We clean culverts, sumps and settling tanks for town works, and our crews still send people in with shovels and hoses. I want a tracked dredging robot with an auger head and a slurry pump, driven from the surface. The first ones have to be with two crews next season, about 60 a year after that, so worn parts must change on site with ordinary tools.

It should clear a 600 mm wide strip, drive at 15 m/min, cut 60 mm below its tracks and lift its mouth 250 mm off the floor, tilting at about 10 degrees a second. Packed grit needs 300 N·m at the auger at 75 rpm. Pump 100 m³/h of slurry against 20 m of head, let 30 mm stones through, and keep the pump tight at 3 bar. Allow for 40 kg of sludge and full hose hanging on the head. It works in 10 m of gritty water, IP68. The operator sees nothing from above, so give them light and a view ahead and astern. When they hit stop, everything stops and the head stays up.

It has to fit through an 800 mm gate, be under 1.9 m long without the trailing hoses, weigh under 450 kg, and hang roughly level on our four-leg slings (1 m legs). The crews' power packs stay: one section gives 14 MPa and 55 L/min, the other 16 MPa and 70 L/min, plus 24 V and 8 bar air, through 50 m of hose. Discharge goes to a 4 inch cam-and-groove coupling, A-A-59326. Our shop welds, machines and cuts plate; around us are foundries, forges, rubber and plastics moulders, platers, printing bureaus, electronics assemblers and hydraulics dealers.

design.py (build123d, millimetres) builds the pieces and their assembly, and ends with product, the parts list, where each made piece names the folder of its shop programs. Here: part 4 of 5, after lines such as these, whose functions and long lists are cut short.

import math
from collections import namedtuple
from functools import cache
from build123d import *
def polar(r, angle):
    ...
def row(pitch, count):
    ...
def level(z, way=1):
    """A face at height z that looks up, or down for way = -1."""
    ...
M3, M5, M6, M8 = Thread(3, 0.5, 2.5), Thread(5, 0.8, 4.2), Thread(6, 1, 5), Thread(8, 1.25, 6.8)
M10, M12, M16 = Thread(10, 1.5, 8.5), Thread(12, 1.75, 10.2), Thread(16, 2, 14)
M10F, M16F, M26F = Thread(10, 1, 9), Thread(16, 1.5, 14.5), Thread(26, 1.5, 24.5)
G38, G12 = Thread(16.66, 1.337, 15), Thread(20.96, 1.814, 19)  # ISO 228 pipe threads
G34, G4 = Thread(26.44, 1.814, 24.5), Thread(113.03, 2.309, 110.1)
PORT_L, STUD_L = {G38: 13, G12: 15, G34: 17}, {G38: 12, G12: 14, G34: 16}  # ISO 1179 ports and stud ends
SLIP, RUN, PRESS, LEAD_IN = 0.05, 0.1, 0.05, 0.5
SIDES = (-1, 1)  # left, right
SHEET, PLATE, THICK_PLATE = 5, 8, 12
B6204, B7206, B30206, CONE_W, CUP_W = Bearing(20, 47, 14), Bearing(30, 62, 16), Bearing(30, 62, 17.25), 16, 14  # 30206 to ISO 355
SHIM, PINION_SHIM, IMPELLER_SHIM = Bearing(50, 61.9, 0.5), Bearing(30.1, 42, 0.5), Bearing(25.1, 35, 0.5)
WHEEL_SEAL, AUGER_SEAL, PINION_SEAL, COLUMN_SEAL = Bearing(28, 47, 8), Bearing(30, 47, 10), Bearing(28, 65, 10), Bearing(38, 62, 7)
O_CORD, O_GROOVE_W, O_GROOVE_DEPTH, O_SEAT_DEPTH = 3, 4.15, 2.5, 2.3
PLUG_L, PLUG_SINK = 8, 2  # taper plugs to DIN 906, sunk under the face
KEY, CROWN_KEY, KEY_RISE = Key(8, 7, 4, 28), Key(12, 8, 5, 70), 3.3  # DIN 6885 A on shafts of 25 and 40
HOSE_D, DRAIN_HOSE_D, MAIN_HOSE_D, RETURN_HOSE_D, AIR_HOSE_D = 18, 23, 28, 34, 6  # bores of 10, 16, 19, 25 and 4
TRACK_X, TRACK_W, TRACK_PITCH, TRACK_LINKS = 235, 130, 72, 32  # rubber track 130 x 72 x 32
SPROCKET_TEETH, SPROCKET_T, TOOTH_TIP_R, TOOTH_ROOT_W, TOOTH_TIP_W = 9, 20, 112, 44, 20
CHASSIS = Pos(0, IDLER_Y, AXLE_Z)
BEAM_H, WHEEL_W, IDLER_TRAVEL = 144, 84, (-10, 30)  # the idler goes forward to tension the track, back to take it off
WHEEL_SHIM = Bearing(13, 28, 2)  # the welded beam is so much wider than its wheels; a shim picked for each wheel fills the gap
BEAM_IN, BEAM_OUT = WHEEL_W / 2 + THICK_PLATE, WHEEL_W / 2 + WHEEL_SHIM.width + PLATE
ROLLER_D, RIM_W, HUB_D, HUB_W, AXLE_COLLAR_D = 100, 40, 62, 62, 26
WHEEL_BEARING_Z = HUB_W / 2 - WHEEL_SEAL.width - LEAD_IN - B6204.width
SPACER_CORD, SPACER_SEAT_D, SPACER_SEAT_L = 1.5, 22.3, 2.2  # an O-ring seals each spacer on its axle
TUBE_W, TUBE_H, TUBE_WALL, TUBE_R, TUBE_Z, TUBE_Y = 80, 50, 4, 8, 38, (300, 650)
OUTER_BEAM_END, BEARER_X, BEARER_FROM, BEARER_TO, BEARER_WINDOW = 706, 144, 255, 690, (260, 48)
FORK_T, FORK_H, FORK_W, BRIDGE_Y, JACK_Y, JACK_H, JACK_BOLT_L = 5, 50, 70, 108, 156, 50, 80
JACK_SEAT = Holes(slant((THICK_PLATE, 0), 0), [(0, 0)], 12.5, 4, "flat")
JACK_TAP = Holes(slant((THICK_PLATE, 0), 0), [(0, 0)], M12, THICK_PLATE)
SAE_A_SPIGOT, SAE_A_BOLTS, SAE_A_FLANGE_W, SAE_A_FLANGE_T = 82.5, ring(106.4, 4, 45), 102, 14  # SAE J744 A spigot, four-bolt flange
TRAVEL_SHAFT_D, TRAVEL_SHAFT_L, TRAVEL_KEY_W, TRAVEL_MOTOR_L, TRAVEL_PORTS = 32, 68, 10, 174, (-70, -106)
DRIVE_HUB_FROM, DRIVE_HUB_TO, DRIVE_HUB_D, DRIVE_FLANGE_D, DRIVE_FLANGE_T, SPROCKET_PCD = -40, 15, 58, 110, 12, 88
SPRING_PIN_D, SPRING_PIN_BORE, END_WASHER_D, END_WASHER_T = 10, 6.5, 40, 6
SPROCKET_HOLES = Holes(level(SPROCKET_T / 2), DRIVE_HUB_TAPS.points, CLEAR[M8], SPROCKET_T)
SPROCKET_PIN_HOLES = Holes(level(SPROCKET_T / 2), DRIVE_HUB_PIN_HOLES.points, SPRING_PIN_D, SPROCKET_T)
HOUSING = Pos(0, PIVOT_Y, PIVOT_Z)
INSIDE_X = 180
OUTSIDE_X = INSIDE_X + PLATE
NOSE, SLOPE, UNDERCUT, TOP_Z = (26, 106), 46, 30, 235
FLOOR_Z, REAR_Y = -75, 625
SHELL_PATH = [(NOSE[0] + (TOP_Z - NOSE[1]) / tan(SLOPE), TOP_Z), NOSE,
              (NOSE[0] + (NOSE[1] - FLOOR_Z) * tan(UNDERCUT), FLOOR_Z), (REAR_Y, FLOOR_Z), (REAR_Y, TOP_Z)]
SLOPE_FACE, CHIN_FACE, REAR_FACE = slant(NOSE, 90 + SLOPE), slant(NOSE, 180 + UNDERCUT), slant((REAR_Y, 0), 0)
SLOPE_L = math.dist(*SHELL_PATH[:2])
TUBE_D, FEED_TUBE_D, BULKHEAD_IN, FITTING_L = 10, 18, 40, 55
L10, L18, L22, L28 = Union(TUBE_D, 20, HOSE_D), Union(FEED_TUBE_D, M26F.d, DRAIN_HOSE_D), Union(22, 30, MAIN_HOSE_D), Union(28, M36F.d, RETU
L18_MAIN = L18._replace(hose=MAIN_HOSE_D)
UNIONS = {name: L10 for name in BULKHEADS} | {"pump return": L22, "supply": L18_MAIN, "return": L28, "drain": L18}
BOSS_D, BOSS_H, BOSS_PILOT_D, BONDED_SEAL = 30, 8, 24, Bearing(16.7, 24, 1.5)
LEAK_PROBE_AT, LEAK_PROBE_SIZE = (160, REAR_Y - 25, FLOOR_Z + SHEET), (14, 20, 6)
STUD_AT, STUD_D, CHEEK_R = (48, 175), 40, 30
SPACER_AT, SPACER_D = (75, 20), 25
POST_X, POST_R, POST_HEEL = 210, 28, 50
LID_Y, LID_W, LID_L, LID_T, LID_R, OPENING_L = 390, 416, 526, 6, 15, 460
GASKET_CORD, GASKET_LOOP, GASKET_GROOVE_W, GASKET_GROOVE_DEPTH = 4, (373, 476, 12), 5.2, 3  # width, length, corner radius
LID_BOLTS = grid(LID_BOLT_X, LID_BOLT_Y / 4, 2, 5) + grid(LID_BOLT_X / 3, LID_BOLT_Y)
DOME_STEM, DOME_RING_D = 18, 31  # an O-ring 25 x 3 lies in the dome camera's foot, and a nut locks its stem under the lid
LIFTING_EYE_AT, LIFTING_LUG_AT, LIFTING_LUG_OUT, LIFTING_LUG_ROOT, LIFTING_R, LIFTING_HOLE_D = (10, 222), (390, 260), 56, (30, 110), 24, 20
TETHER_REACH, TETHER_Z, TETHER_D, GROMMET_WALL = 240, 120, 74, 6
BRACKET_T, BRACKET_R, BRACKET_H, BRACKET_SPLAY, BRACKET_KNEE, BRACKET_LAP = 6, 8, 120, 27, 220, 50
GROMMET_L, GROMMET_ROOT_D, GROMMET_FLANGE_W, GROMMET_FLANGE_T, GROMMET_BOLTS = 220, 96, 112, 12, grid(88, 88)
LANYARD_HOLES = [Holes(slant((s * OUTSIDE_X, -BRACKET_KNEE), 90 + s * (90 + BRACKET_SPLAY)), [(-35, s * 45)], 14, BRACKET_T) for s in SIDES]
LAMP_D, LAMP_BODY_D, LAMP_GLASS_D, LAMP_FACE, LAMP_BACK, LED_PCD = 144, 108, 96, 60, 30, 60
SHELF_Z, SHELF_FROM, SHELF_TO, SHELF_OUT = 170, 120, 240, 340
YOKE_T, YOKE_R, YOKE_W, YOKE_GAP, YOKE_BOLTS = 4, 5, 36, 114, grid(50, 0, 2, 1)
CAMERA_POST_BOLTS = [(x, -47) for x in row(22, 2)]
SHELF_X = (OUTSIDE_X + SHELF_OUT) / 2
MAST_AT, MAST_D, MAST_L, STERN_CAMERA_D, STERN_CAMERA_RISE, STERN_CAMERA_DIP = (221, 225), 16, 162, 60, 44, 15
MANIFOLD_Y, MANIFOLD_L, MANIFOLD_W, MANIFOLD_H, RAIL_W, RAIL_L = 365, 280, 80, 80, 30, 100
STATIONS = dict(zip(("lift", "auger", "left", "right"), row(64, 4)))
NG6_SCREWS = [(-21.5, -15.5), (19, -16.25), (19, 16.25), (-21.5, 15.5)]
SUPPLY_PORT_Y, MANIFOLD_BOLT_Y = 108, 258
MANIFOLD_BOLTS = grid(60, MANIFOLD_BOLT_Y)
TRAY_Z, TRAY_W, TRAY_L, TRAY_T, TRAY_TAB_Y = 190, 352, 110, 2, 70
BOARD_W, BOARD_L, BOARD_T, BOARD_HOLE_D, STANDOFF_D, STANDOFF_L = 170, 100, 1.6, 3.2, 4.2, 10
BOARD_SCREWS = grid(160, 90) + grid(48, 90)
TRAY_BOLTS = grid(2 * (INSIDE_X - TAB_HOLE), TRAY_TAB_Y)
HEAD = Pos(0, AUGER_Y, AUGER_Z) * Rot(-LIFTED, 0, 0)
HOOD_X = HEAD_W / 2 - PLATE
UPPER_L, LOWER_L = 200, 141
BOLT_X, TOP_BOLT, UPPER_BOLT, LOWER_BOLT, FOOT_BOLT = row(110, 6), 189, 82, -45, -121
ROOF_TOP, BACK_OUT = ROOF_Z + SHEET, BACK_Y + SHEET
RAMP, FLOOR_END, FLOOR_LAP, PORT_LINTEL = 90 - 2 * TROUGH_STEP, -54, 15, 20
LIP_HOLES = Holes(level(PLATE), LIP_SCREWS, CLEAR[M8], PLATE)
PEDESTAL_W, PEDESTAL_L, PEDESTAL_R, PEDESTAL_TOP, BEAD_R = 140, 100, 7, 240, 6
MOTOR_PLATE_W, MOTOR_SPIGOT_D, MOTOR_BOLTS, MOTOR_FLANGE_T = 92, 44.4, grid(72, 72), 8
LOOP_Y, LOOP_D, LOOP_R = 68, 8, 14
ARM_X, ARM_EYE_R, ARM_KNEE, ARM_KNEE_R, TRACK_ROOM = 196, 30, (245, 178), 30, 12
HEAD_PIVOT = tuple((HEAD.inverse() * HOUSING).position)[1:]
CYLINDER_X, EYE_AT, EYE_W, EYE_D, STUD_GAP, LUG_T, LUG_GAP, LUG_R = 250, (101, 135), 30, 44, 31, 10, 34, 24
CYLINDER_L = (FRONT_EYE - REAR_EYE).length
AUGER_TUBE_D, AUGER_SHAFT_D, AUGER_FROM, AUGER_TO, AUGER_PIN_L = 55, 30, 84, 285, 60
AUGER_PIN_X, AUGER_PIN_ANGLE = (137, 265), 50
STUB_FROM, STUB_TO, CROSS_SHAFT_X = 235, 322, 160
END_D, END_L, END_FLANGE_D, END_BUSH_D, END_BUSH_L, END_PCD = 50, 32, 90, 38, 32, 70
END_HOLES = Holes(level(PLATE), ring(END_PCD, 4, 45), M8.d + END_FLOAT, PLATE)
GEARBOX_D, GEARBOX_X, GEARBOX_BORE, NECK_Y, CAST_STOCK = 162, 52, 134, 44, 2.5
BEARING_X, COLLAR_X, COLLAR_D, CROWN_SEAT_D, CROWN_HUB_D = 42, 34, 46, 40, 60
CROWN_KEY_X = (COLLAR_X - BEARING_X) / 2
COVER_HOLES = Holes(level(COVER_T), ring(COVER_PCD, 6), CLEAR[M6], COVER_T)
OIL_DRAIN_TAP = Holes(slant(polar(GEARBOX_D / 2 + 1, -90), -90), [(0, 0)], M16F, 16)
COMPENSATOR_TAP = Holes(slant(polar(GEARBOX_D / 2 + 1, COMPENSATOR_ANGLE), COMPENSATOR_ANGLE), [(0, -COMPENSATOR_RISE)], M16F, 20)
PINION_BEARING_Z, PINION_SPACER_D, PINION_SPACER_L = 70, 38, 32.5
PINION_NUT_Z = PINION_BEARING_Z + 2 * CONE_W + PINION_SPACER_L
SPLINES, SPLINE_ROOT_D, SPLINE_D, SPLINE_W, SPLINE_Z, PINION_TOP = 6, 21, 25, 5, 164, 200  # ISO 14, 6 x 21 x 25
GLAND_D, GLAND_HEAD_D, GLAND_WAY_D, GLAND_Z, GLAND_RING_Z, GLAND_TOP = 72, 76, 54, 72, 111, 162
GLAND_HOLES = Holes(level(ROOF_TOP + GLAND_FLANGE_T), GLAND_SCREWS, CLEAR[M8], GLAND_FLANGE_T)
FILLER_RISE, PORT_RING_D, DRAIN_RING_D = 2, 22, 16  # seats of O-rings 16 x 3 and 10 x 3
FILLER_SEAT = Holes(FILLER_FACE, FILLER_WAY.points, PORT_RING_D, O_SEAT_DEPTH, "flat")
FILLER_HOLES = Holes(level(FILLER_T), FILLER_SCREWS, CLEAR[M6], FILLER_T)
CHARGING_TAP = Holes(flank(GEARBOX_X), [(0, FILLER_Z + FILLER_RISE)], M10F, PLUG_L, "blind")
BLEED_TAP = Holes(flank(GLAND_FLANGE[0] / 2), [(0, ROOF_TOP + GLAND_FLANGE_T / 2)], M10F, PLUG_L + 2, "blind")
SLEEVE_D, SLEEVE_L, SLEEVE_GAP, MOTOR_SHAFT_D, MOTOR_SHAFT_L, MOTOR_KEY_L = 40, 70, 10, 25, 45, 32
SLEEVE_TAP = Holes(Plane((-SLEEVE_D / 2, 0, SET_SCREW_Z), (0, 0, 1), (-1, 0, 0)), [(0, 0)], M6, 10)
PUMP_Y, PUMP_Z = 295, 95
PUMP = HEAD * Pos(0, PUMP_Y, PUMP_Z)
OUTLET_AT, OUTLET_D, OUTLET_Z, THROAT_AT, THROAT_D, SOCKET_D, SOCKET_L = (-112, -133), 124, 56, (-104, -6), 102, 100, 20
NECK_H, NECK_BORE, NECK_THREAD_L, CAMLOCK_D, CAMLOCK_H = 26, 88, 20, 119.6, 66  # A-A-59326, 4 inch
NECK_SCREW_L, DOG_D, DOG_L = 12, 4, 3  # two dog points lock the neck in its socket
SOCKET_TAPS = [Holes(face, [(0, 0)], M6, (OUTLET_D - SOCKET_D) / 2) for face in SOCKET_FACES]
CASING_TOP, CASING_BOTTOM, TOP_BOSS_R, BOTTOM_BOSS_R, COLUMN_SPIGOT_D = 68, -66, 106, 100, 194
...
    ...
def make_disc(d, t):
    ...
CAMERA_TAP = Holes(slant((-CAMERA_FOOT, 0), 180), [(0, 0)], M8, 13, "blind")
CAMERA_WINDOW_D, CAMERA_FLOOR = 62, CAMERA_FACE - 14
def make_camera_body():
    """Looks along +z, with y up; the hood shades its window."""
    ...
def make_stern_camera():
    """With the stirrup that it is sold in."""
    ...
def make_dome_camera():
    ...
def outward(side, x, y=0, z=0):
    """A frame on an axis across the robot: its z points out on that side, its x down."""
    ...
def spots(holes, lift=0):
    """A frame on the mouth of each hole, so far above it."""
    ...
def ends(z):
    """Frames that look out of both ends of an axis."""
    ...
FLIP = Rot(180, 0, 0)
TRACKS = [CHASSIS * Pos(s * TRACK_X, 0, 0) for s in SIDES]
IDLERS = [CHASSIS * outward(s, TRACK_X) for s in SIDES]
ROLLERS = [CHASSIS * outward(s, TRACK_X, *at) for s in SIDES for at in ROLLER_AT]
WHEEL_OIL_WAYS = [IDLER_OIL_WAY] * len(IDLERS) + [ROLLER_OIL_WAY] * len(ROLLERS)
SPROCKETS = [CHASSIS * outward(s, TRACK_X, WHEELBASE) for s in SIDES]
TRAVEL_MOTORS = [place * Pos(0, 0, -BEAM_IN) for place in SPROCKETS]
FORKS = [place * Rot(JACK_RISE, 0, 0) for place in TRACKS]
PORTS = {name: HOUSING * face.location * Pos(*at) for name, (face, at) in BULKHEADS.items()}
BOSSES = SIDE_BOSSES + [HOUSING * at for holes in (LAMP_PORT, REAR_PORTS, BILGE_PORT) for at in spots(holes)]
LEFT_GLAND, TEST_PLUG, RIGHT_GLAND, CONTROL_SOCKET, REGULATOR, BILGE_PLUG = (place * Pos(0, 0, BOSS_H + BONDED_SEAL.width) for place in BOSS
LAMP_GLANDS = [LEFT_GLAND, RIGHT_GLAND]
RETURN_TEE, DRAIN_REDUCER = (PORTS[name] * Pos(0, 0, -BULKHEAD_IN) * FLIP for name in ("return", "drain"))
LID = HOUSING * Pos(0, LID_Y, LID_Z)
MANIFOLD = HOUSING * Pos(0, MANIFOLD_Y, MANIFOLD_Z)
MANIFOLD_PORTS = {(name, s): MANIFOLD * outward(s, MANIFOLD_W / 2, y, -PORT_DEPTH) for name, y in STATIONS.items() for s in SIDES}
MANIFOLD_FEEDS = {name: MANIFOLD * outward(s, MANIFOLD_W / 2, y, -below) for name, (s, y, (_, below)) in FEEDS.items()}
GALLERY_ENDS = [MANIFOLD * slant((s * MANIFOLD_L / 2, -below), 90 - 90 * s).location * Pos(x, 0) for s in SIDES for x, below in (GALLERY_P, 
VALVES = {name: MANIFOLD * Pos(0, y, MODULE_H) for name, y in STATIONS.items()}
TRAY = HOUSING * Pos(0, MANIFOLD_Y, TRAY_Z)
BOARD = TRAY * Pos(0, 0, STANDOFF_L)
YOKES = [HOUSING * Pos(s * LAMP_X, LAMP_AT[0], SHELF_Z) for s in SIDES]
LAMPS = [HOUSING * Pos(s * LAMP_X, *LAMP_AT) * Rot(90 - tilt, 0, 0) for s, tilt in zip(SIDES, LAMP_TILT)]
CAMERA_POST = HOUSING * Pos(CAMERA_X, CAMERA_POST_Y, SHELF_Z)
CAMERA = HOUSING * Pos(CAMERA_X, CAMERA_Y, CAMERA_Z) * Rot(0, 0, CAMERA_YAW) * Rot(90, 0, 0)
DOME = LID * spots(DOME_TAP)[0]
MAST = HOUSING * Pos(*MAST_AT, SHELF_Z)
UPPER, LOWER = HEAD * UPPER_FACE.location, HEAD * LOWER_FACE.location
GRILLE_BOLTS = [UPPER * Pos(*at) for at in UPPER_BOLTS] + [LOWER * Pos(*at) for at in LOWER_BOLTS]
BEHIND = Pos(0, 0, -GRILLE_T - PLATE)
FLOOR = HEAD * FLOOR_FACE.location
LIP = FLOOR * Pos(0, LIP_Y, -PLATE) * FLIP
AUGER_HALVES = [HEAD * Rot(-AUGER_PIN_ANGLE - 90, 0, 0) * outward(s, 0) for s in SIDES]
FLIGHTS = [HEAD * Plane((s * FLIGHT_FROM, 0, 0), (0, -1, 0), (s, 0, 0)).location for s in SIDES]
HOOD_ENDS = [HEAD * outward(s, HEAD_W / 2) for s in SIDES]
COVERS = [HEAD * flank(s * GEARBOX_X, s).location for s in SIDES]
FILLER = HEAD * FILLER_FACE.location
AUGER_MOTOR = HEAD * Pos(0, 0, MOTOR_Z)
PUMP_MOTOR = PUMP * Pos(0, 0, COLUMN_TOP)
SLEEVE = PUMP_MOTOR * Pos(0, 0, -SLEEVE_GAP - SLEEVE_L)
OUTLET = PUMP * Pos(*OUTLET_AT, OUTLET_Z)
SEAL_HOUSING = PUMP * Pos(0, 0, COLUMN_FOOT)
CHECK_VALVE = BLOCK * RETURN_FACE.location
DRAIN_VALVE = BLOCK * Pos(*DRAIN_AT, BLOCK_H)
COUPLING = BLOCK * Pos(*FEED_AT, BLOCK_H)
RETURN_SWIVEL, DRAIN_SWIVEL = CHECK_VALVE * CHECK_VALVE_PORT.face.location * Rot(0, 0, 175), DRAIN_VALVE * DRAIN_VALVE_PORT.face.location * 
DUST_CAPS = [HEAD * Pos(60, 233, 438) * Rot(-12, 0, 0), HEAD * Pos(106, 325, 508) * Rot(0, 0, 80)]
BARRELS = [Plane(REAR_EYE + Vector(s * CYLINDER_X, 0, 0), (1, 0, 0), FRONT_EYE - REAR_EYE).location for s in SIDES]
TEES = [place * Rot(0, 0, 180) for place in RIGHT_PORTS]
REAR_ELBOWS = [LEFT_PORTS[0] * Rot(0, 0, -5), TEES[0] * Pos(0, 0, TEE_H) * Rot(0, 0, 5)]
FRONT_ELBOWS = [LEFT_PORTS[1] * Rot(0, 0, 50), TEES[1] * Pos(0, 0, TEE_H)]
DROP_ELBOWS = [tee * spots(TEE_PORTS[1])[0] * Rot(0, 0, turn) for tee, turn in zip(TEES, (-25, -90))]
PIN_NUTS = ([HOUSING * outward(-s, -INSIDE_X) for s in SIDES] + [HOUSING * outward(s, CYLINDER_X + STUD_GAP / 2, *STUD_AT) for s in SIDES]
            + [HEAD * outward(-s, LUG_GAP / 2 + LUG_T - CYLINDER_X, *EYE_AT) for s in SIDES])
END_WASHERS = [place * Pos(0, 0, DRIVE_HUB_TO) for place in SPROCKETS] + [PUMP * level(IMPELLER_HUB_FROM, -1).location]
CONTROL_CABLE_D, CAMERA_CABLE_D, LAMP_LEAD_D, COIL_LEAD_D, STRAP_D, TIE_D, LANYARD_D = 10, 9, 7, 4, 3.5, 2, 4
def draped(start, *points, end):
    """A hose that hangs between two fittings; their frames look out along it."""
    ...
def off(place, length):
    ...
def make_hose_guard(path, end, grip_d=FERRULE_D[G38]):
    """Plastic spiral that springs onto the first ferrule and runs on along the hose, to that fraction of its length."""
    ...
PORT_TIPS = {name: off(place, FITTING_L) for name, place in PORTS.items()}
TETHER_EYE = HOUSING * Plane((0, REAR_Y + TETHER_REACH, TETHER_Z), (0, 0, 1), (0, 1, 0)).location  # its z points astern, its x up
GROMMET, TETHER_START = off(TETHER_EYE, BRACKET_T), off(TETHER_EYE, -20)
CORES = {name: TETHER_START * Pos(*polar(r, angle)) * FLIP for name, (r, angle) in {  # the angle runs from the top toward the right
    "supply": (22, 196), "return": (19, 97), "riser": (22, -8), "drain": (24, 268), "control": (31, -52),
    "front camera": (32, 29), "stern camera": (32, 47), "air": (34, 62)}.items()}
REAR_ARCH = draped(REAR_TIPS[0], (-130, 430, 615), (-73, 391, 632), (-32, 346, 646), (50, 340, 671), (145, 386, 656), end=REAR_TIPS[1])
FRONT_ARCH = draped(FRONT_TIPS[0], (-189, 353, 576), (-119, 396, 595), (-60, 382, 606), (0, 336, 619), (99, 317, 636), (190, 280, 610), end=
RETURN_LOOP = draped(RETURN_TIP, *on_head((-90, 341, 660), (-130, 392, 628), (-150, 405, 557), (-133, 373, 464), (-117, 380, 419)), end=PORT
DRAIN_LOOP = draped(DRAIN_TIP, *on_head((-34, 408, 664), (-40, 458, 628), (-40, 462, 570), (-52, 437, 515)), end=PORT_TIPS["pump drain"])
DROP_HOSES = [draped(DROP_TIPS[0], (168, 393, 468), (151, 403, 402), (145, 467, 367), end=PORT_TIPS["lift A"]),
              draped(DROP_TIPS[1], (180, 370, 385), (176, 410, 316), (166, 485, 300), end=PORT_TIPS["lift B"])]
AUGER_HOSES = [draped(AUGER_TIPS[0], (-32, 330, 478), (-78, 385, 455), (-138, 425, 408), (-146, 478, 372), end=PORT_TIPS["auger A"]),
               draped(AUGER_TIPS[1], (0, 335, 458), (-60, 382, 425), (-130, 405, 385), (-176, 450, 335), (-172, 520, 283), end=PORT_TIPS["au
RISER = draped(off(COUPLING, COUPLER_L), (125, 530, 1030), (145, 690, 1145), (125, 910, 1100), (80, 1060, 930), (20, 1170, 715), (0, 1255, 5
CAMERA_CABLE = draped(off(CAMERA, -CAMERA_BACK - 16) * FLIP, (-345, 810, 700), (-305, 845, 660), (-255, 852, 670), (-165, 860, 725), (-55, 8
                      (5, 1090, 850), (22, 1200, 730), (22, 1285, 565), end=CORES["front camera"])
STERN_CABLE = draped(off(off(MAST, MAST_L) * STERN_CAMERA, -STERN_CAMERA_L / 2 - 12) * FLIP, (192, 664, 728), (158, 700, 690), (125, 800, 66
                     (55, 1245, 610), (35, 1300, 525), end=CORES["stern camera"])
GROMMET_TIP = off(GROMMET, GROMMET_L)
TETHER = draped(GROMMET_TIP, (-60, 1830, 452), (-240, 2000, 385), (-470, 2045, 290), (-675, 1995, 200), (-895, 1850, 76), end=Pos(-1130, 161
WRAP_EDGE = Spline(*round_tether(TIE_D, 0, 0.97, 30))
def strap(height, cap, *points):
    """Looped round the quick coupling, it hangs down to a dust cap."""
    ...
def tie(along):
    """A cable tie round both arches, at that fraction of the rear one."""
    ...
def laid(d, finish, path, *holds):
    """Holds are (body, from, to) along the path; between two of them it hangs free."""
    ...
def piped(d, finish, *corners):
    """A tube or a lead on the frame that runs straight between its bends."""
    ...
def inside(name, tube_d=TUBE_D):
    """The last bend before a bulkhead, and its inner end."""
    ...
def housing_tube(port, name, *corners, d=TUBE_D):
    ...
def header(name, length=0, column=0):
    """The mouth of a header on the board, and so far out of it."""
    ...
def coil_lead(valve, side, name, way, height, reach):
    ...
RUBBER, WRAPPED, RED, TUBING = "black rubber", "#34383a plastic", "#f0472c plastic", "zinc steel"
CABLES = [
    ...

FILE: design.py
    laid(MAIN_HOSE_D, RUBBER, RETURN_LOOP, ("head", 0, 0.6), ("frame", 1, 1)),
    laid(HOSE_D, RUBBER, DRAIN_LOOP, ("head", 0, 0.3), ("frame", 1, 1)),
    *[laid(HOSE_D, RUBBER, hose, ("right barrel", 0, 0.5), ("frame", 1, 1)) for hose in DROP_HOSES],
    *[laid(HOSE_D, RUBBER, hose, ("head", 0, 0.7), ("frame", 1, 1)) for hose in AUGER_HOSES],
    laid(MAIN_HOSE_D, RUBBER, RISER, ("head", 0, 0.1), ("frame", 0.5, 1)),
    *[laid(CAMERA_CABLE_D, RUBBER, cable) for cable in (CAMERA_CABLE, STERN_CABLE)],
    piped(TETHER_D, WRAPPED, TETHER_START, GROMMET_TIP), laid(TETHER_D, WRAPPED, TETHER),  # five hoses and three cables in one spiral wrap
    laid(TIE_D, RUBBER, WRAP_EDGE),  # the wrap's lapped edge
    *[laid(TIE_D, "white plastic", tie(along), ("left barrel", 0, 1)) for along in (0.31, 0.66, 0.745)],
    laid(STRAP_D, RED, strap(16, DUST_CAPS[0], (75, 258, 530), (80, 242, 490), (65, 236, 460)), ("head", 0, 0.95), ("dust cap-1", 1, 1)),
    laid(STRAP_D, RED, strap(141, DUST_CAPS[1], (104, 288, 640), (108, 312, 570)), ("head", 0, 0.95), ("dust cap-2", 1, 1)),
    *[piped(HOSE_D, RUBBER, PORT_TIPS[name], (tip.position.X, tip.position.Y, PORTS[name].position.Z), tip)
      for name, tip in zip(("left A", "left B", "right B", "right A"), [motor * at for motor in TRAVEL_MOTORS for at in spots(TRAVEL_PORT_HOLES, FITTING_L)])],
    *[laid(UNIONS[name].hose, RUBBER, draped(PORT_TIPS[name], end=CORES[name])) for name in ("supply", "return", "drain")],
    laid(AIR_HOSE_D, RUBBER, draped(off(REGULATOR, REGULATOR_L), end=CORES["air"])),
    *[piped(LANYARD_D, "stainless steel", *[TETHER_EYE * spots(hole, lift)[0] for lift in (-2 * BRACKET_T, 20)], TETHER_START * Pos(*polar(TETHER_D / 2, s * 135)))
      for s, hole in zip(SIDES, LANYARD_HOLES)],  # the two eyes of a wire-mesh cable stocking, shackled to the bracket
    housing_tube(MANIFOLD_PORTS["lift", -1], "lift A", (-130, 804, 356), (-130, 725, 375), (140, 725, 420)),
    housing_tube(MANIFOLD_PORTS["lift", 1], "lift B", (146, 804, 356)),
    housing_tube(MANIFOLD_PORTS["auger", -1], "auger A", (-148, 868, 356), (-145, 740, 440)),
    housing_tube(MANIFOLD_PORTS["auger", 1], "auger B", (165, 868, 356), (165, 750, 320), (-146, 750, 330)),
    housing_tube(MANIFOLD_PORTS["left", -1], "left A", (-172, 932, 356), (-172, 1040, 330)),
    housing_tube(MANIFOLD_PORTS["left", 1], "left B", (132, 932, 356), (132, 1060, 400), (20, 1070, 365)),
    housing_tube(MANIFOLD_PORTS["right", -1], "right A", (-136, 996, 356), (-120, 1065, 354), (-60, 1062, 312), (10, 1070, 320)),
    housing_tube(MANIFOLD_PORTS["right", 1], "right B", (146, 996, 356)),
    housing_tube(MANIFOLD_FEEDS["supply"], "supply", (-158, 1008, 310), (-150, 1050, 440), d=FEED_TUBE_D),
    piped(FEED_TUBE_D, TUBING, off(MANIFOLD_FEEDS["return"], FITTING_L), (160, 1008, 330), *[RETURN_TEE * Pos(RETURN_TEE_BRANCH[0] + x, 0, RETURN_TEE_BRANCH[1]) for x in (90, 0)]),
    piped(L22.tube, TUBING, *inside("pump return", L22.tube)[::-1], off(RETURN_TEE, 360), off(RETURN_TEE, RETURN_TEE_L)),
    piped(TUBE_D, TUBING, *inside("pump drain")[::-1], (-120, 780, 500), (-120, 940, 500), (-76, 1020, 500), off(DRAIN_REDUCER, REDUCER_L + 20), off(DRAIN_REDUCER, REDUCER_L)),
    *[coil_lead(valve, side, *way) for side in SIDES for valve, *way in (
        ("lift", "front coils", 2, 515, 18), ("auger", "front coils", 1, 508, 24), ("left", "rear coils", -0.5, 508, 24), ("right", "rear coils", -1.5, 515, 18))],
    piped(LAMP_LEAD_D, RUBBER, off(LAMPS[0], -LAMP_BACK - 18), off(LAMPS[0], -90), off(LAMP_GLANDS[0], 70), off(LAMP_GLANDS[0], -40), header("left lamp", 31), header("left lamp")),
    piped(LAMP_LEAD_D, RUBBER, off(LAMPS[1], -LAMP_BACK - 18), off(LAMPS[1], -85), (245, 800, 620), (192, 790, 625), (185, 640, 622),
          off(LAMP_GLANDS[1], 65), off(LAMP_GLANDS[1], -45), header("right lamp", 50), header("right lamp")),
    piped(COIL_LEAD_D, RUBBER, off(DOME, -DOME_STEM), off(DOME, -38), (-160, 1060, 556), (-115, 1060, 556), header("rear camera", 30), header("rear camera")),  # long enough to lay the lid aside
    piped(COIL_LEAD_D, RUBBER, HOUSING * Pos(*LEAK_PROBE_AT) * Pos(0, 0, LEAK_PROBE_SIZE[2]), (160, 1135, 556), header("leak probe", 40), header("leak probe")),
    piped(CONTROL_CABLE_D, RUBBER, off(CONTROL_SOCKET, -SOCKET_STEM), off(CONTROL_SOCKET, -70), header("control", 50), header("control")),
    laid(CONTROL_CABLE_D, RUBBER, draped(off(CONTROL_SOCKET, CONTROL_PLUG_L), end=CORES["control"])),
]

if __name__ == "__main__":
    made = cache(lambda make, *sizes: make(*sizes))  # each shape is built once
    bolt, screw = (lambda *sizes: made(make_hex_bolt, *sizes)), (lambda *sizes: made(make_cap_screw, *sizes))
    inner, outer = (lambda kind: made(make_bearing_ring, kind, True)), (lambda kind: made(make_bearing_ring, kind, False))
    washer = lambda thread: made(make_ring, *WASHER[thread])
    beam_faces = [level(-BEAM_IN, -1).location, level(BEAM_OUT).location]
    cone, cup = made(make_tapered_ring, True), made(make_tapered_ring, False)
    wheel_ends = lambda z, places=IDLERS + ROLLERS: [place * end for place in places for end in ends(z)]
    cross_bearings = [HEAD * outward(s, BEARING_X) for s in SIDES]
    pinion_bearings = [off(HEAD, PINION_BEARING_Z), off(HEAD, PINION_NUT_Z) * FLIP]
    pump_bearings = [PUMP * Pos(0, 0, z) for z in (LOWER_BEARING_Z, UPPER_BEARING_Z)]
    auger_pins = [place * Pos(AUGER_PIN_L / 2, 0, x) * Rot(0, -90, 0) for place in AUGER_HALVES for x in AUGER_PIN_X]
    BULKHEAD_KINDS = {"Bulkhead": L10, "Drain bulkhead": L18, "Supply bulkhead": L18_MAIN, "Large bulkhead": L22, "Return bulkhead": L28}

    ports = {kind: [place for name, place in PORTS.items() if UNIONS[name] == union] for kind, union in BULKHEAD_KINDS.items()}
    assembly = Compound(children=[
        # chassis
        *[CHASSIS * Pos(0, y, TUBE_Z) * made(make_cross_tube) for y in TUBE_Y],  # Cross tube
        *[CHASSIS * Pos(s * (TRACK_X - BEAM_IN + THICK_PLATE / 2), 0, 0) * made(make_inner_beam_plate) for s in SIDES],  # Inner beam plate
        *[CHASSIS * Pos(s * (TRACK_X + BEAM_OUT - PLATE / 2), 0, 0) * made(make_outer_beam_plate) for s in SIDES],  # Outer beam plate
        *[place * Pos(0, JACK_Y, 0) * Rot(0, 90 - 90 * s, 0) * made(make_jack_plate) for s, place in zip(SIDES, FORKS)],  # Jack plate
        *[CHASSIS * Pos(s * BEARER_X, (BEARER_FROM + BEARER_TO) / 2, TUBE_Z + TUBE_H / 2) * made(make_bearer) for s in SIDES],  # Bearer
        # running gear
        *[place * made(make_track) for place in TRACKS],  # Rubber track
        *[place * made(make_idler) for place in IDLERS],  # Idler
        *[place * made(make_roller) for place in ROLLERS],  # Roller
        *[place * made(make_axle) for place in IDLERS + ROLLERS],  # Axle
        *[place * inner(B6204) for place in wheel_ends(WHEEL_BEARING_Z)],  # Wheel bearing inner ring
        *[place * outer(B6204) for place in wheel_ends(WHEEL_BEARING_Z)],  # Wheel bearing outer ring
        *[place * made(make_cassette_seal, WHEEL_SEAL) for place in wheel_ends(HUB_W / 2 - WHEEL_SEAL.width)],  # Wheel seal
        *[place * made(make_face_ring, B6204.bore + 2 * SPACER_CORD, SPACER_CORD) for place in wheel_ends(SPACER_Z + SPACER_SEAT_L / 2)],  # Spacer O-ring
        *[place * made(make_roller_spacer) for place in wheel_ends(SPACER_Z, IDLERS)],  # Idler spacer
        *[place * made(make_roller_spacer) for place in wheel_ends(SPACER_Z, ROLLERS)],  # Roller spacer
        *[place * spots(way[0], -PLUG_SINK)[0] * made(make_set_screw, M10F, PLUG_L) for place, way in zip(IDLERS + ROLLERS, WHEEL_OIL_WAYS)],  # Wheel plug
        *[off(place, WHEEL_W / 2) * made(make_ring, *WHEEL_SHIM) for place in IDLERS + ROLLERS],  # Wheel shim
        *[place * face * made(make_flange_bolt, M12, 30) for place in IDLERS for face in beam_faces],  # Idler bolt
        *[place * face * bolt(M12, 25) for place in ROLLERS for face in beam_faces],  # Roller bolt
        *[place * Pos(s * (FORK_W + FORK_T) / 2, 0, 0) * made(make_fork_arm) for place in FORKS for s in SIDES],  # Fork arm
        *[place * Pos(0, BRIDGE_Y, 0) * made(make_fork_bridge) for place in FORKS],  # Fork bridge
        *[place * Pos(0, BRIDGE_Y, 0) * spots(JACK_SEAT, JACK_BOLT_L - JACK_SEAT.depth)[0] * bolt(M12, JACK_BOLT_L) for place in FORKS],  # Jack bolt
        *[place * Pos(0, JACK_Y, 0) * spots(JACK_TAP)[0] * made(make_nut, M12) for place in FORKS],  # Jack nut
        *[place * made(make_sprocket) for place in SPROCKETS],  # Sprocket
        *[place * made(make_sprocket_hub) for place in SPROCKETS],  # Sprocket hub
        *[place * at * screw(M8, 30) for place in SPROCKETS for at in spots(SPROCKET_HOLES)],  # Sprocket screw
        *[place * at * FLIP * made(make_ring, SPRING_PIN_BORE, SPRING_PIN_D, SPROCKET_T + DRIVE_FLANGE_T) for place in SPROCKETS for at in spots(SPROCKET_PIN_HOLES)],  # Sprocket pin
        *[place * made(make_end_washer) for place in END_WASHERS],  # End washer
        *[off(place, END_WASHER_T) * made(make_countersunk_screw, 20) for place in END_WASHERS],  # End screw
        *[place * made(make_travel_motor) for place in TRAVEL_MOTORS],  # Travel motor
        *[place * made(make_motor_shaft, TRAVEL_SHAFT_D, TRAVEL_SHAFT_L, TRAVEL_KEY_W, 45, True) for place in TRAVEL_MOTORS],  # Travel motor shaft
        *[place * Pos(*at, -SAE_A_FLANGE_T) * FLIP * bolt(M12, 30) for place in TRAVEL_MOTORS for at in SAE_A_BOLTS],  # Travel motor bolt
        *[place * at * made(make_hose_fitting, G12) for place in TRAVEL_MOTORS for at in spots(TRAVEL_PORT_HOLES)],  # Travel fitting
        # valve housing
        HOUSING * make_housing_shell(),  # Housing shell-1
        *[HOUSING * Pos(s * (INSIDE_X + PLATE / 2), 0, 0) * made(make_housing_side) for s in SIDES],  # Housing side
        HOUSING * Pos(0, LID_Y, TOP_Z) * make_housing_flange(),  # Housing flange-1
        HOUSING * Pos(0, *SHELL_PATH[0]) * Rot(0, 180, 0) * make_weld_bead(2 * INSIDE_X, BEAD_R, SLOPE),  # Flange weld-1
        *[HOUSING * SLOPE_FACE.location * Pos(s * INSIDE_X, SLOPE_L / 2) * Rot(0, 0, -90 * s) * made(make_weld_bead, SLOPE_L - 2 * BEAD_R - 1, SHEET) for s in SIDES],  # Cheek weld
        off(LID, -GASKET_GROOVE_DEPTH / 2) * make_lid_gasket(),  # Lid gasket-1
        LID * make_lid(),  # Lid-1
        *[LID * Pos(*at, LID_T) * bolt(M8, 20) for at in LID_BOLTS],  # Lid bolt
        *[HOUSING * Pos(s * (OUTSIDE_X + LIFTING_LUG_OUT), *LIFTING_LUG_AT) * Rot(0, 0, -90 * s) * made(make_lifting_lug) for s in SIDES],  # Lifting lug
        TETHER_EYE * make_tether_eye(),  # Tether eye-1
        GROMMET * make_grommet(),  # Tether grommet-1
        *[GROMMET * Pos(*at, GROMMET_FLANGE_T) * bolt(M8, 30) for at in GROMMET_BOLTS],  # Grommet bolt
        *[TETHER_EYE * Pos(*at) * FLIP * made(make_nut, M8, 2.4) for at in GROMMET_BOLTS],  # Grommet nut
        *[HOUSING * outward(s, OUTSIDE_X, *STUD_AT) * made(make_cylinder_stud) for s in SIDES],  # Cylinder stud
        *[HOUSING * outward(s, OUTSIDE_X, *STUD_AT) * made(make_ring_weld, STUD_D, BEAD_R) for s in SIDES],  # Stud weld
        *[HOUSING * outward(s, OUTSIDE_X, *SPACER_AT) * made(make_post_spacer) for s in SIDES],  # Post spacer
        *[HOUSING * Pos(s * (POST_X + PLATE / 2), 0, 0) * made(make_pivot_post) for s in SIDES],  # Pivot post
        *[place * made(make_bulkhead, L10) for place in ports["Bulkhead"]],  # Bulkhead
        *[place * made(make_bulkhead, L18) for place in ports["Drain bulkhead"]],  # Drain bulkhead
        *[place * made(make_bulkhead, L18_MAIN) for place in ports["Supply bulkhead"]],  # Supply bulkhead
        *[place * made(make_bulkhead, L22) for place in ports["Large bulkhead"]],  # Large bulkhead
        *[place * made(make_bulkhead, L28) for place in ports["Return bulkhead"]],  # Return bulkhead
        RETURN_TEE * make_return_tee(),  # Return tee-1
        DRAIN_REDUCER * make_drain_reducer(),  # Drain reducer-1
        *[place * made(make_port_boss) for place in BOSSES],  # Port boss
        *[off(place, BOSS_H) * made(make_ring, *BONDED_SEAL) for place in BOSSES],  # Port seal
        *[place * made(make_gland, LAMP_LEAD_D) for place in LAMP_GLANDS],  # Lamp gland
        CONTROL_SOCKET * make_control_socket(),  # Control socket-1
        CONTROL_SOCKET * make_control_plug(),  # Control plug-1
        REGULATOR * make_air_regulator(),  # Air regulator-1
        *[place * made(make_plug, M16F, 22, 5) for place in (TEST_PLUG, BILGE_PLUG)],  # Housing plug
        HOUSING * Pos(*LEAK_PROBE_AT) * make_block(*LEAK_PROBE_SIZE),  # Leak probe-1
        # valves and board
        *[HOUSING * Pos(0, MANIFOLD_Y + y, FLOOR_Z + SHEET) * made(make_manifold_rail) for y in row(MANIFOLD_BOLT_Y, 2)],  # Manifold rail
        MANIFOLD * make_manifold(),  # Manifold-1
        *[MANIFOLD * Pos(*at) * screw(M8, 90) for at in MANIFOLD_BOLTS],  # Manifold screw
        *[place * made(make_plug, G38, 22, 5) for place in GALLERY_ENDS],  # Gallery plug
        *[place * made(make_hose_fitting, G38) for (name, _), place in MANIFOLD_PORTS.items() if name != "lift"],  # Manifold fitting
        *[MANIFOLD_PORTS["lift", s] * made(make_restrictor_fitting) for s in SIDES],  # Restrictor fitting
        *[place * made(make_hose_fitting, G12) for place in MANIFOLD_FEEDS.values()],  # Gallery fitting
        MANIFOLD * Pos(0, STATIONS["lift"], 0) * made(make_sandwich_valve),  # Pilot check valve-1
        MANIFOLD * Pos(0, STATIONS["auger"], 0) * made(make_sandwich_valve),  # Cross relief valve-1
        *[MANIFOLD * Pos(0, STATIONS[name], 0) * made(make_sandwich_valve) for name in ("left", "right")],  # Counterbalance valve
        *[place * made(make_solenoid_valve) for place in VALVES.values()],  # Solenoid valve
        *[place * Pos(*at, VALVE_GRIP) * screw(M5, 70) for place in VALVES.values() for at in NG6_SCREWS],  # Stack screw
        *[TRAY * Pos(s * INSIDE_X, y, -PLATE) * Rot(0, 0, 90 + 90 * s) * made(make_tab) for s in SIDES for y in row(TRAY_TAB_Y, 2)],  # Tray tab
        TRAY * make_board_tray(),  # Board tray-1
        *[TRAY * Pos(*at, TRAY_T) * screw(M8, 10) for at in TRAY_BOLTS],  # Tray screw
        *[TRAY * Pos(*at) * made(make_ring, M3.d, STANDOFF_D, STANDOFF_L) for at in BOARD_SCREWS],  # Standoff
        BOARD * make_valve_board(),  # Valve board-1
        *[BOARD * Pos(*at, BOARD_T) * screw(M3, 6) for at in BOARD_SCREWS],  # Board screw
        # lamps and cameras
        HOUSING * Pos(-SHELF_X, SHELF_FROM, SHELF_Z) * make_left_lamp_shelf(),  # Left lamp shelf-1
        HOUSING * Pos(SHELF_X, SHELF_FROM, SHELF_Z) * make_right_lamp_shelf(),  # Right lamp shelf-1
        *[place * Rot(0, 0, 90) * made(make_lamp_yoke) for place in YOKES],  # Lamp yoke
        *[place * Pos(*at, YOKE_T) * bolt(M8, 12) for place in YOKES for at in YOKE_BOLTS],  # Yoke bolt
        *[place * made(make_lamp_body) for place in LAMPS],  # Lamp body
        *[place * Pos(0, 0, LAMP_FLOOR) * made(make_leds, LAMP_GLASS_D, LED_PCD, 6, 23) for place in LAMPS],  # Lamp lenses
        *[place * Pos(0, 0, LAMP_FLOOR + 1) * made(make_led_mask, LAMP_GLASS_D, LED_PCD, 6, 23) for place in LAMPS],  # Lamp mask
        *[place * Pos(0, 0, LAMP_FLOOR + 8) * made(make_disc, LAMP_GLASS_D, 5) for place in LAMPS],  # Lamp glass
        *[place * spots(holes, YOKE_T)[0] * bolt(M8, 12) for place in LAMPS for holes in LAMP_TAPS],  # Lamp bolt
        CAMERA_POST * make_camera_post(),  # Camera post-1
        *[CAMERA_POST * Pos(*at, PLATE) * screw(M8, 16) for at in CAMERA_POST_BOLTS],  # Camera post screw
        CAMERA * make_camera_body(),  # Camera body-1
        CAMERA * Pos(0, 0, CAMERA_FLOOR) * make_leds(CAMERA_WINDOW_D, 44, 12, 7),  # Camera lights-1
        CAMERA * Pos(0, 0, CAMERA_FLOOR + 1) * make_led_mask(CAMERA_WINDOW_D, 44, 12, 7, 22),  # Camera lens-1
        CAMERA * Pos(0, 0, CAMERA_FLOOR + 8) * make_disc(CAMERA_WINDOW_D, 5),  # Camera glass-1
        CAMERA * spots(CAMERA_TAP, PLATE)[0] * bolt(M8, 16),  # Camera bolt-1
        DOME * make_dome_camera(),  # Rear camera-1
        off(DOME, O_SEAT_DEPTH / 2) * make_face_ring(DOME_RING_D),  # Rear camera O-ring-1
        off(DOME, -LID_T) * FLIP * make_nut(M16F),  # Rear camera nut-1
        MAST * make_camera_mast(),  # Camera mast-1
        off(MAST, -PLATE) * FLIP * bolt(M8, 20),  # Mast bolt-1
        off(MAST, MAST_L) * make_stern_camera(),  # Stern camera-1
        # hood
        HEAD * make_hood_shell(),  # Hood shell-1
        FLOOR * make_hood_floor(),  # Hood floor-1
        FLOOR * Pos(0, FLOOR_END - FLOOR_LAP) * make_weld_bead(2 * HOOD_X, SHEET),  # Floor weld-1
        *[HEAD * Pos(s * (HOOD_X + PLATE / 2), 0, 0) * made(make_hood_side) for s in SIDES],  # Hood side
        UPPER * Pos(0, UPPER_L) * BEHIND * make_top_rail(),  # Top rail-1
        *[face * Pos(s * HOOD_X, along) * BEHIND * Rot(0, 0, 90 + 90 * s) * made(make_tab) for face, along in ((UPPER, UPPER_BOLT), (LOWER, LOWER_BOLT)) for s in SIDES],  # Side tab
        *[LOWER * Pos(x, FOOT_BOLT) * BEHIND * made(make_foot_tab) for x in BOLT_X],  # Foot tab
        HEAD * make_grille(),  # Grille-1
        *[place * washer(M8) for place in GRILLE_BOLTS],  # Grille washer
        *[place * Pos(0, 0, WASHER[M8][2]) * bolt(M8, 20) for place in GRILLE_BOLTS],  # Grille bolt
        LIP * make_scraper_lip(),  # Scraper lip-1
        *[LIP * at * made(make_countersunk_screw, 16) for at in spots(LIP_HOLES)],  # Lip screw
        HEAD * Pos(0, 0, ROOF_TOP) * make_pedestal(),  # Pedestal-1
        HEAD * Pos(0, 0, PEDESTAL_TOP - PLATE) * make_pedestal_top(),  # Pedestal top-1
        HEAD * Pos(0, -PEDESTAL_L / 2, PEDESTAL_TOP - PLATE) * Rot(0, 180, 0) * make_weld_bead(PEDESTAL_W - 2 * SHEET),  # Pedestal weld-1
        HEAD * Pos(0, LOOP_Y, PEDESTAL_TOP - PLATE) * make_guard_loop(),  # Guard loop-1
        HEAD * make_duct_floor(),  # Duct floor-1
        *[HEAD * Pos(s * (DUCT_W + SHEET) / 2, 0, 0) * made(make_duct_side) for s in SIDES],  # Duct side
        HEAD * Pos(0, PUMP_Y, DUCT_TOP) * make_pump_shelf(),  # Pump shelf-1
        # lift
        *[HEAD * Pos(s * (ARM_X + THICK_PLATE / 2), 0, 0) * made(make_lift_arm) for s in SIDES],  # Lift arm
        *[HEAD * outward(s, ARM_X, *HEAD_PIVOT) * made(make_arm_bush) for s in SIDES],  # Arm bush
        *[HOUSING * outward(-s, -POST_X - PLATE) * made(make_arm_pin) for s in SIDES],  # Arm pin
        *[HEAD * Pos(s * CYLINDER_X + x, *EYE_AT) * made(make_hood_lug) for s in SIDES for x in row(LUG_GAP + LUG_T, 2)],  # Hood lug
        *[HEAD * outward(-s, -CYLINDER_X - LUG_GAP / 2 - LUG_T, *EYE_AT) * made(make_lug_pin) for s in SIDES],  # Lug pin
        *[place * washer(M16) for place in PIN_NUTS],  # Washer M16
        *[place * Pos(0, 0, WASHER[M16][2]) * made(make_nut, M16, 4.8) for place in PIN_NUTS],  # Lock nut
        *[place * made(make_cylinder_barrel) for place in BARRELS],  # Cylinder barrel
        *[place * Pos(0, 0, CYLINDER_L) * made(make_cylinder_rod) for place in BARRELS],  # Cylinder rod
        *[place * made(make_tee) for place in TEES],  # Tee
        REAR_ELBOWS[0] * make_elbow(*REAR_ELBOW_SIZES[0]),  # Left rear elbow-1
        REAR_ELBOWS[1] * make_elbow(*REAR_ELBOW_SIZES[1]),  # Right rear elbow-1
        FRONT_ELBOWS[0] * make_elbow(*FRONT_ELBOW_SIZES[0]),  # Left front elbow-1
        FRONT_ELBOWS[1] * make_elbow(*FRONT_ELBOW_SIZES[1]),  # Right front elbow-1
        *[place * made(make_elbow, *SHORT_ELBOW) for place in DROP_ELBOWS + [DRAIN_SWIVEL]],  # Short elbow
        RETURN_SWIVEL * make_elbow(*RETURN_ELBOW),  # Return elbow-1
        make_hose_guard(REAR_ARCH, 0.97),  # Rear hose guard-1
        make_hose_guard(FRONT_ARCH, 0.98),  # Front hose guard-1
        make_hose_guard(RETURN_LOOP, 0.6, FERRULE_D[G34]),  # Loop guard-1
        make_hose_guard(DROP_HOSES[0], 0.5),  # Rear drop guard-1
        make_hose_guard(DROP_HOSES[1], 0.5),  # Front drop guard-1
        # auger
        *[place * Pos(0, 0, AUGER_FROM) * made(make_auger_tube) for place in AUGER_HALVES],  # Auger tube
        FLIGHTS[0] * make_left_flight(),  # Left flight-1
        FLIGHTS[1] * make_right_flight(),  # Right flight-1
        *[place * Pos(0, 0, STUB_FROM) * made(make_auger_stub) for place in AUGER_HALVES],  # Auger stub
        *[place * made(make_ring, SPRING_PIN_BORE, SPRING_PIN_D, AUGER_PIN_L) for place in auger_pins],  # Spring pin
        *[place * FLIP * bolt(M6, 70) for place in auger_pins[::2]],  # Pin bolt
        *[off(place, AUGER_PIN_L) * made(make_nut, M6, 1.8) for place in auger_pins[::2]],  # Pin nut
        *[place * made(make_end_housing) for place in HOOD_ENDS],  # End housing
        *[place * Pos(0, 0, -PLATE) * made(make_end_bush) for place in HOOD_ENDS],  # End bush
        *[place * Pos(0, 0, END_L) * made(make_grease_nipple) for place in HOOD_ENDS],  # Grease nipple
        *[place * at * bolt(M8, 16) for place in HOOD_ENDS for at in spots(END_HOLES)],  # End housing bolt
        # auger drive
        HEAD * make_gearbox_housing(),  # Gearbox housing-1
        *[place * made(make_gearbox_cover) for place in COVERS],  # Gearbox cover
        *[place * at * screw(M6, 20) for place in COVERS for at in spots(COVER_HOLES)],  # Cover screw
        *[place * Pos(0, 0, (BEARING_X - GEARBOX_X) / 2) * made(make_o_ring, GEARBOX_BORE) for place in COVERS],  # Cover O-ring
        *[place * Pos(0, 0, B30206.width + SHIM.width + 1) * made(make_cassette_seal, AUGER_SEAL) for place in cross_bearings],  # Auger seal
        *[place * cone for place in cross_bearings],  # Cross bearing cone
        *[place * cup for place in cross_bearings],  # Cross bearing cup
        AUGER_HALVES[1] * make_cross_shaft(),  # Cross shaft-1

        AUGER_HALVES[1] * Pos(CROWN_SEAT_D / 2, 0, CROWN_KEY_X) * make_key(CROWN_KEY),  # Crown key-1
        AUGER_HALVES[0] * make_crown_wheel(),  # Crown wheel-1
        HEAD * make_bevel_pinion(),  # Bevel pinion-1
        *[place * cone for place in pinion_bearings],  # Pinion bearing cone
        *[place * cup for place in pinion_bearings],  # Pinion bearing cup
        *[off(place, B30206.width) * made(make_ring, *SHIM) for place in cross_bearings],  # Shim
        off(HEAD, PINION_BEARING_Z - PINION_SHIM.width) * make_ring(*PINION_SHIM),  # Pinion shim-1
        off(HEAD, PINION_BEARING_Z + CONE_W) * make_pinion_spacer(),  # Pinion spacer-1
        off(HEAD, PINION_NUT_Z) * made(make_slotted_nut),  # Pinion nut-1
        HEAD * make_pinion_gland(),  # Pinion gland-1
        off(HEAD, GLAND_RING_Z) * make_o_ring(GLAND_D),  # Gland O-ring-1
        off(HEAD, GLAND_TOP - PINION_SEAL.width) * make_cassette_seal(PINION_SEAL),  # Pinion seal-1
        *[HEAD * at * screw(M8, 35) for at in spots(GLAND_HOLES)],  # Gearbox screw
        HEAD * spots(COMPENSATOR_TAP)[0] * make_compensator(),  # Oil compensator-1
        HEAD * spots(CHARGING_TAP)[0] * make_charging_valve(),  # Charging valve-1
        HEAD * spots(BLEED_TAP)[0] * made(make_set_screw, M10F, PLUG_L),  # Bleed plug-1
        *[place * spots(tap, -PLUG_SINK)[0] * made(make_set_screw, M16F, PLUG_L) for place, tap in ((HEAD, OIL_DRAIN_TAP), (PUMP, OIL_TAP), (PUMP, SEAL_OIL_TAP))],  # Oil plug
        HEAD * spots(FILLER_SEAT, -O_SEAT_DEPTH / 2)[0] * made(make_face_ring, PORT_RING_D),  # Filler O-ring-1
        FILLER * make_filler_cover(),  # Filler cover-1
        *[FILLER * at * screw(M6, 16) for at in spots(FILLER_HOLES)],  # Filler screw
        off(HEAD, SPLINE_Z) * make_gear_coupling(),  # Gear coupling-1
        HEAD * Pos(0, 0, PEDESTAL_TOP) * make_motor_plate(),  # Motor plate-1
        AUGER_MOTOR * make_auger_motor(),  # Auger motor-1
        AUGER_MOTOR * FLIP * made(make_motor_shaft, MOTOR_SHAFT_D, MOTOR_SHAFT_L, KEY.width, MOTOR_KEY_L),  # Auger motor shaft-1
        *[AUGER_MOTOR * Pos(*at, MOTOR_FLANGE_T) * bolt(M8, 25) for at in MOTOR_BOLTS],  # Auger motor bolt
        *[AUGER_MOTOR * at * made(make_hose_fitting, G12) for at in spots(AUGER_PORT_HOLES)],  # Auger fitting
        # slurry pump
        PUMP * make_pump_casing(),  # Pump casing-1
        *[PUMP * at * bolt(M10, 25) for at in spots(FOOT_TAPS, PUMP_SHELF_T)],  # Pump foot bolt
        PUMP * Pos(0, 0, WEAR_SEAT_Z) * make_wear_plate(),  # Wear plate-1
        *[PUMP * at * made(make_countersunk_screw, 20) for at in spots(WEAR_TAPS, PLATE)],  # Wear plate screw
        OUTLET * make_outlet_neck(),  # Outlet neck-1
        *[PUMP * spots(tap, SOCKET_D / 2 - O_GROOVE_DEPTH + NECK_SCREW_L - OUTLET_D / 2 + 1)[0] * made(make_set_screw, M6, NECK_SCREW_L, DOG_L) for tap in SOCKET_TAPS],  # Neck screw
        OUTLET * Pos(0, 0, NECK_H) * make_camlock_adapter(),  # Outlet adapter-1
        PUMP * make_impeller(),  # Impeller-1
        off(PUMP, IMPELLER_HUB_TO) * make_ring(*IMPELLER_SHIM),  # Impeller shim-1
        PUMP * make_pump_shaft(),  # Pump shaft-1
        *[PUMP * Pos(MOTOR_SHAFT_D / 2, 0, z) * made(make_key, KEY) for z in PUMP_KEY_Z],  # Key
        SLEEVE * make_drive_sleeve(),  # Drive sleeve-1
        SLEEVE * spots(SLEEVE_TAP, 0.475)[0] * make_set_screw(M6, 8),  # Set screw-1
        PUMP * make_pump_column(),  # Pump column-1
        PUMP * Pos(0, 0, (COLUMN_FOOT + CASING_TOP) / 2) * make_o_ring(COLUMN_SPIGOT_D),  # Column O-ring-1
        *[PUMP * at * bolt(M10, 50) for at in spots(COLUMN_HOLES)],  # Column bolt
        *[place * inner(B7206) for place in pump_bearings],  # Pump bearing inner ring
        *[place * outer(B7206) for place in pump_bearings],  # Pump bearing outer ring
        PUMP * Pos(0, 0, PUMP_NUT_Z) * made(make_slotted_nut),  # Pump shaft nut-1
        SEAL_HOUSING * make_seal_housing(),  # Seal housing-1
        SEAL_HOUSING * Pos(0, 0, SEAL_HOUSING_T / 2) * made(make_o_ring, OIL_ROOM_D),  # Seal housing O-ring-1
        off(SEAL_HOUSING, SEAL_SEAT_Z) * make_ring(SEAL_SEAT.bore + 1, SEAL_SEAT.outside + 1.5 * PRESS, SEAL_SEAT.width, LEAD_IN),  # Seal seat-1
        off(PUMP, IMPELLER_HUB_TO) * make_seal_head(),  # Seal head-1
        off(PUMP, LOWER_BEARING_Z - 1 - COLUMN_SEAL.width) * make_lip_seal(COLUMN_SEAL),  # Column seal-1
        *[SEAL_HOUSING * at * screw(M6, 20) for at in spots(SEAL_HOLES)],  # Seal housing screw
        off(PUMP_MOTOR, -O_SEAT_DEPTH / 2) * make_face_ring(MOTOR_RING_D),  # Motor O-ring-1
        PUMP_MOTOR * make_pump_motor(),  # Pump motor-1
        PUMP_MOTOR * FLIP * made(make_motor_shaft, MOTOR_SHAFT_D, MOTOR_SHAFT_L, KEY.width, MOTOR_KEY_L),  # Pump motor shaft-1
        *[PUMP * at * bolt(M8, 25) for at in spots(PUMP_MOTOR_TAPS, PUMP_MOTOR_FLANGE_T)],  # Pump motor bolt
        BLOCK * Pos(*FEED_AT, O_SEAT_DEPTH / 2) * made(make_face_ring, PORT_RING_D),  # Feed O-ring-1
        BLOCK * Pos(*DRAIN_AT, O_SEAT_DEPTH / 2) * make_face_ring(DRAIN_RING_D),  # Drain O-ring-1
        BLOCK * make_coupling_block(),  # Coupling block-1
        *[BLOCK * at * screw(M8, 60) for at in spots(BLOCK_HOLES[-1], -BLOCK_HOLES[-1].depth)],  # Block screw
        BLOCK * GAUGE_FACE.location * make_plug(G38, 34, 12),  # Gauge plug-1
        BLOCK * Pos(RATING_PLATE_AT[0], -BLOCK_L / 2, RATING_PLATE_AT[1]) * Rot(90, 0, 0) * make_block(*RATING_PLATE),  # Rating plate-1
        COUPLING * make_quick_coupling(),  # Quick coupling-1
        DRAIN_VALVE * make_drain_valve(),  # Drain valve-1
        CHECK_VALVE * make_check_valve(),  # Return check valve-1
        *[place * made(make_dust_cap) for place in DUST_CAPS],  # Dust cap
    ])

    PURPLE, YELLOW, BLUE, TAN, ZINC, STAINLESS = "#8d58c4 paint", "#f7c600 paint", "#1aa7d0 paint", "#c8bb8e paint", "zinc steel", "stainless steel"
    S235, S355, IRON, SHAFT_STEEL = "mild steel S235", "structural steel S355", "cast iron", "alloy steel 42CrMo4"
    X, Y, Z = Vector(1, 0, 0), Vector(0, 1, 0), Vector(0, 0, 1)

    def shop(material, finish, *names, **more):
        return {name: {"folder": name.lower().replace(" ", "_"), "material": material, "finish": finish, **more} for name in names}

    def standard(size, *names, **more):
        return {name: {"bought": size, **more} for name in names}

    def unit(name, finish, material, grams, *threads):
        return {"bought": name, "finish": finish, "material": material, "grams": grams, "threads": [t for some in threads for t in some]}

    def stud(thread, z0, z1, male=True):
        return [{"male": male, "d": thread.d, "pitch": thread.pitch, "from": [0, 0, z0], "to": [0, 0, z1]}]

    def taps(*tables):
        return [{"male": False, "d": h.size.d, "pitch": h.size.pitch, "from": mouth.position, "to": (mouth * Pos(0, 0, -h.depth)).position} for h in tables for mouth in spots(h)]

    def fitting(name, thread, grams, *more, finish=ZINC):
        return unit(name, finish, "steel", grams, stud(thread, 0, -STUD_L[thread]), *more)

    def rings(name, names, grams, material="bearing steel"):
        return {n: unit(name, "steel", material, g) for n, g in zip(names, grams)}

    def some(name, *numbers):
        return [f"{name}-{k}" for k in numbers]

    def each(name, count):
        return some(name, *range(1, count + 1))

    def share(name, count, k):
        """The k-th set of so many copies."""
        return some(name, *range(count * (k - 1) + 1, count * k + 1))

    def elbows(hand):
        return [f"{hand} rear elbow-1", f"{hand} front elbow-1"]

    def axis(place, own=Z):
        return (place * Pos(own)).position - place.position

    def put(copies, way=None, travel=0):
        return {"put": [copies] if isinstance(copies, str) else copies, **({"from": way, "travel": travel} if way else {})}

    def by_path(copies, *moves):
        return {**put(copies), "path": list(moves)}

    def group(name, *steps):
        return {"group": name, "steps": list(steps)}

    def joined(how, host, *copies):
        return [[copy, host, how] for copy in copies]

    def hinge(name, on, moves, place, way, **more):
        return {"name": name, "type": "hinge", "on": on, "moves": moves, "at": place.position, "axis": way, **more}

    GUARDS = ("Rear hose guard", "Front hose guard", "Rear drop guard", "Front drop guard")
    HAND = [(1, "left", -X), (2, "right", X)]
    WHEELS = [(k + 1, f"Idler-{k + 1}" if k < 2 else f"Roller-{k - 1}", place) for k, place in enumerate(IDLERS + ROLLERS)]
    UPWARD, REARWARD = axis(HEAD), axis(HEAD, Y)

    def wheel_steps(k, name, place):
        out, spacers = axis(place), share("Idler spacer", 2, k) if k < 3 else share("Roller spacer", 2, k - 2)
        steps = [put(name), put(f"Axle-{k}", out, 90)]
        for j, s in enumerate(SIDES):
            inner_ring, outer_ring, seal, o_ring = (share(part, 2, k)[j] for part in ("Wheel bearing inner ring", "Wheel bearing outer ring", "Wheel seal", "Spacer O-ring"))
            steps += [put([inner_ring, outer_ring], out * s, 40), put(o_ring, out * s, 25), put(seal, out * s, 25), put(spacers[j], out * s, 25)]
        steps.append(put(f"Wheel plug-{k}", axis(place * WHEEL_OIL_WAYS[k - 1][0].face.location), 15))
        way = axis(FORKS[0], Y)
        if k < 3:
            arms = share("Fork arm", 2, k)
            steps += [group(f"fork {k}", put(f"Fork bridge-{k}"), put(arms[0], -X, 20), put(arms[1], X, 20)), put(f"@fork {k}", way, 60)]
        steps = [group(f"wheel {k}", *steps), *[put(copy, -way if k < 3 else -Z, 260 if k < 3 else 120) for copy in (f"@wheel {k}", f"Wheel shim-{k}")]]
        for j, s in enumerate(SIDES):
            steps += [put(share("Idler bolt", 2, k)[j], out * s, 40)] if k < 3 else [put(share("Roller bolt", 2, k - 2)[j], out * s, 35)]
        return steps

    def travel_steps(k, out):
        bolts = [by_path(name, -out * 31, axis(TRAVEL_MOTORS[k - 1], Vector(*at))) for name, at in zip(share("Travel motor bolt", 4, k), SAE_A_BOLTS)]
        return [by_path([f"Travel motor-{k}", f"Travel motor shaft-{k}"], -out * 6.5, Y * 160), *bolts,
                group(f"sprocket {k}", put(f"Sprocket hub-{k}"), put(f"Sprocket-{k}", out, 40), put(share("Sprocket pin", 2, k), out, 40), put(share("Sprocket screw", 6, k), out, 40)),
                put(f"@sprocket {k}", out, 100), put(f"End washer-{k}", out, 15), put(f"End screw-{k}", out, 25), put(share("Travel fitting", 2, k), Z, 30)]

    def lamp_steps(k):
        left, right = share("Lamp bolt", 2, k)
        return [group(f"lamp {k}", put(f"Lamp yoke-{k}"), put([f"Lamp {part}-{k}" for part in ("body", "lenses", "mask", "glass")], Z, 100), put(left, -X, 20), put(right, X, 20)),
                put(f"@lamp {k}", Z, 60), by_path(share("Yoke bolt", 2, k), Z * 15, Y * 120)]

    def pin_nut(k, *onward):
        return [by_path(f"{name}-{k}", axis(PIN_NUTS[k - 1]) * 30, *onward) for name in ("Washer M16", "Lock nut")]

    frame_order = [
        put(each("Cross tube", 2)),
        *[s for k, _, out in HAND for s in (put(f"Inner beam plate-{k}", out, 120), put(f"Outer beam plate-{k}", out, 20))],
        put(each("Jack plate", 2), axis(FORKS[0]), 120), put(each("Bearer", 2), Z, 30),
        group("housing", put("Housing shell-1"), put(each("Manifold rail", 2), Z, 330),
              *[put(f"{name}-{k}", axis(place), 50) for name, places in ports.items() for k, place in enumerate(places, 1)],
              *[put(f"Housing side-{k}", out, 20) for k, _, out in HAND], *[put(f"Port boss-{k}", axis(place), 15) for k, place in enumerate(BOSSES, 1)],
              put(each("Tray tab", 4), Z, 70), put(each("Cheek weld", 2), Z, 190),
              group("flange", put("Housing flange-1"), put("Flange weld-1", -Z, 15)), put("@flange", Z, 20), put("Tether eye-1", Y, 130),
              *[s for k, name, out in HAND for s in (put([f"Cylinder stud-{k}", f"Post spacer-{k}"], out, 20), put(f"Stud weld-{k}", out, 115), put(f"Pivot post-{k}", out, 100),
                                                        put(f"{name.title()} lamp shelf-1", out, 40), put(f"Lifting lug-{k}", out, 20))]),
        put("@housing", Z, 40),
        *[s for k in (1, 2) for s in (group(f"jack {k}", put(f"Jack bolt-{k}"), put(f"Jack nut-{k}", -axis(FORKS[0], Y), 80)), by_path(f"@jack {k}", axis(FORKS[0], Y) * 53, axis(FORKS[0]) * 70))],
        *[s for wheel_no in WHEELS for s in wheel_steps(*wheel_no)],
        *[s for k, _, out in HAND for s in travel_steps(k, out)],
        {"put": each("Rubber track", 2), "in_place": "wound"},  # levered over the wheels with the idler run back, then tensioned
    ]
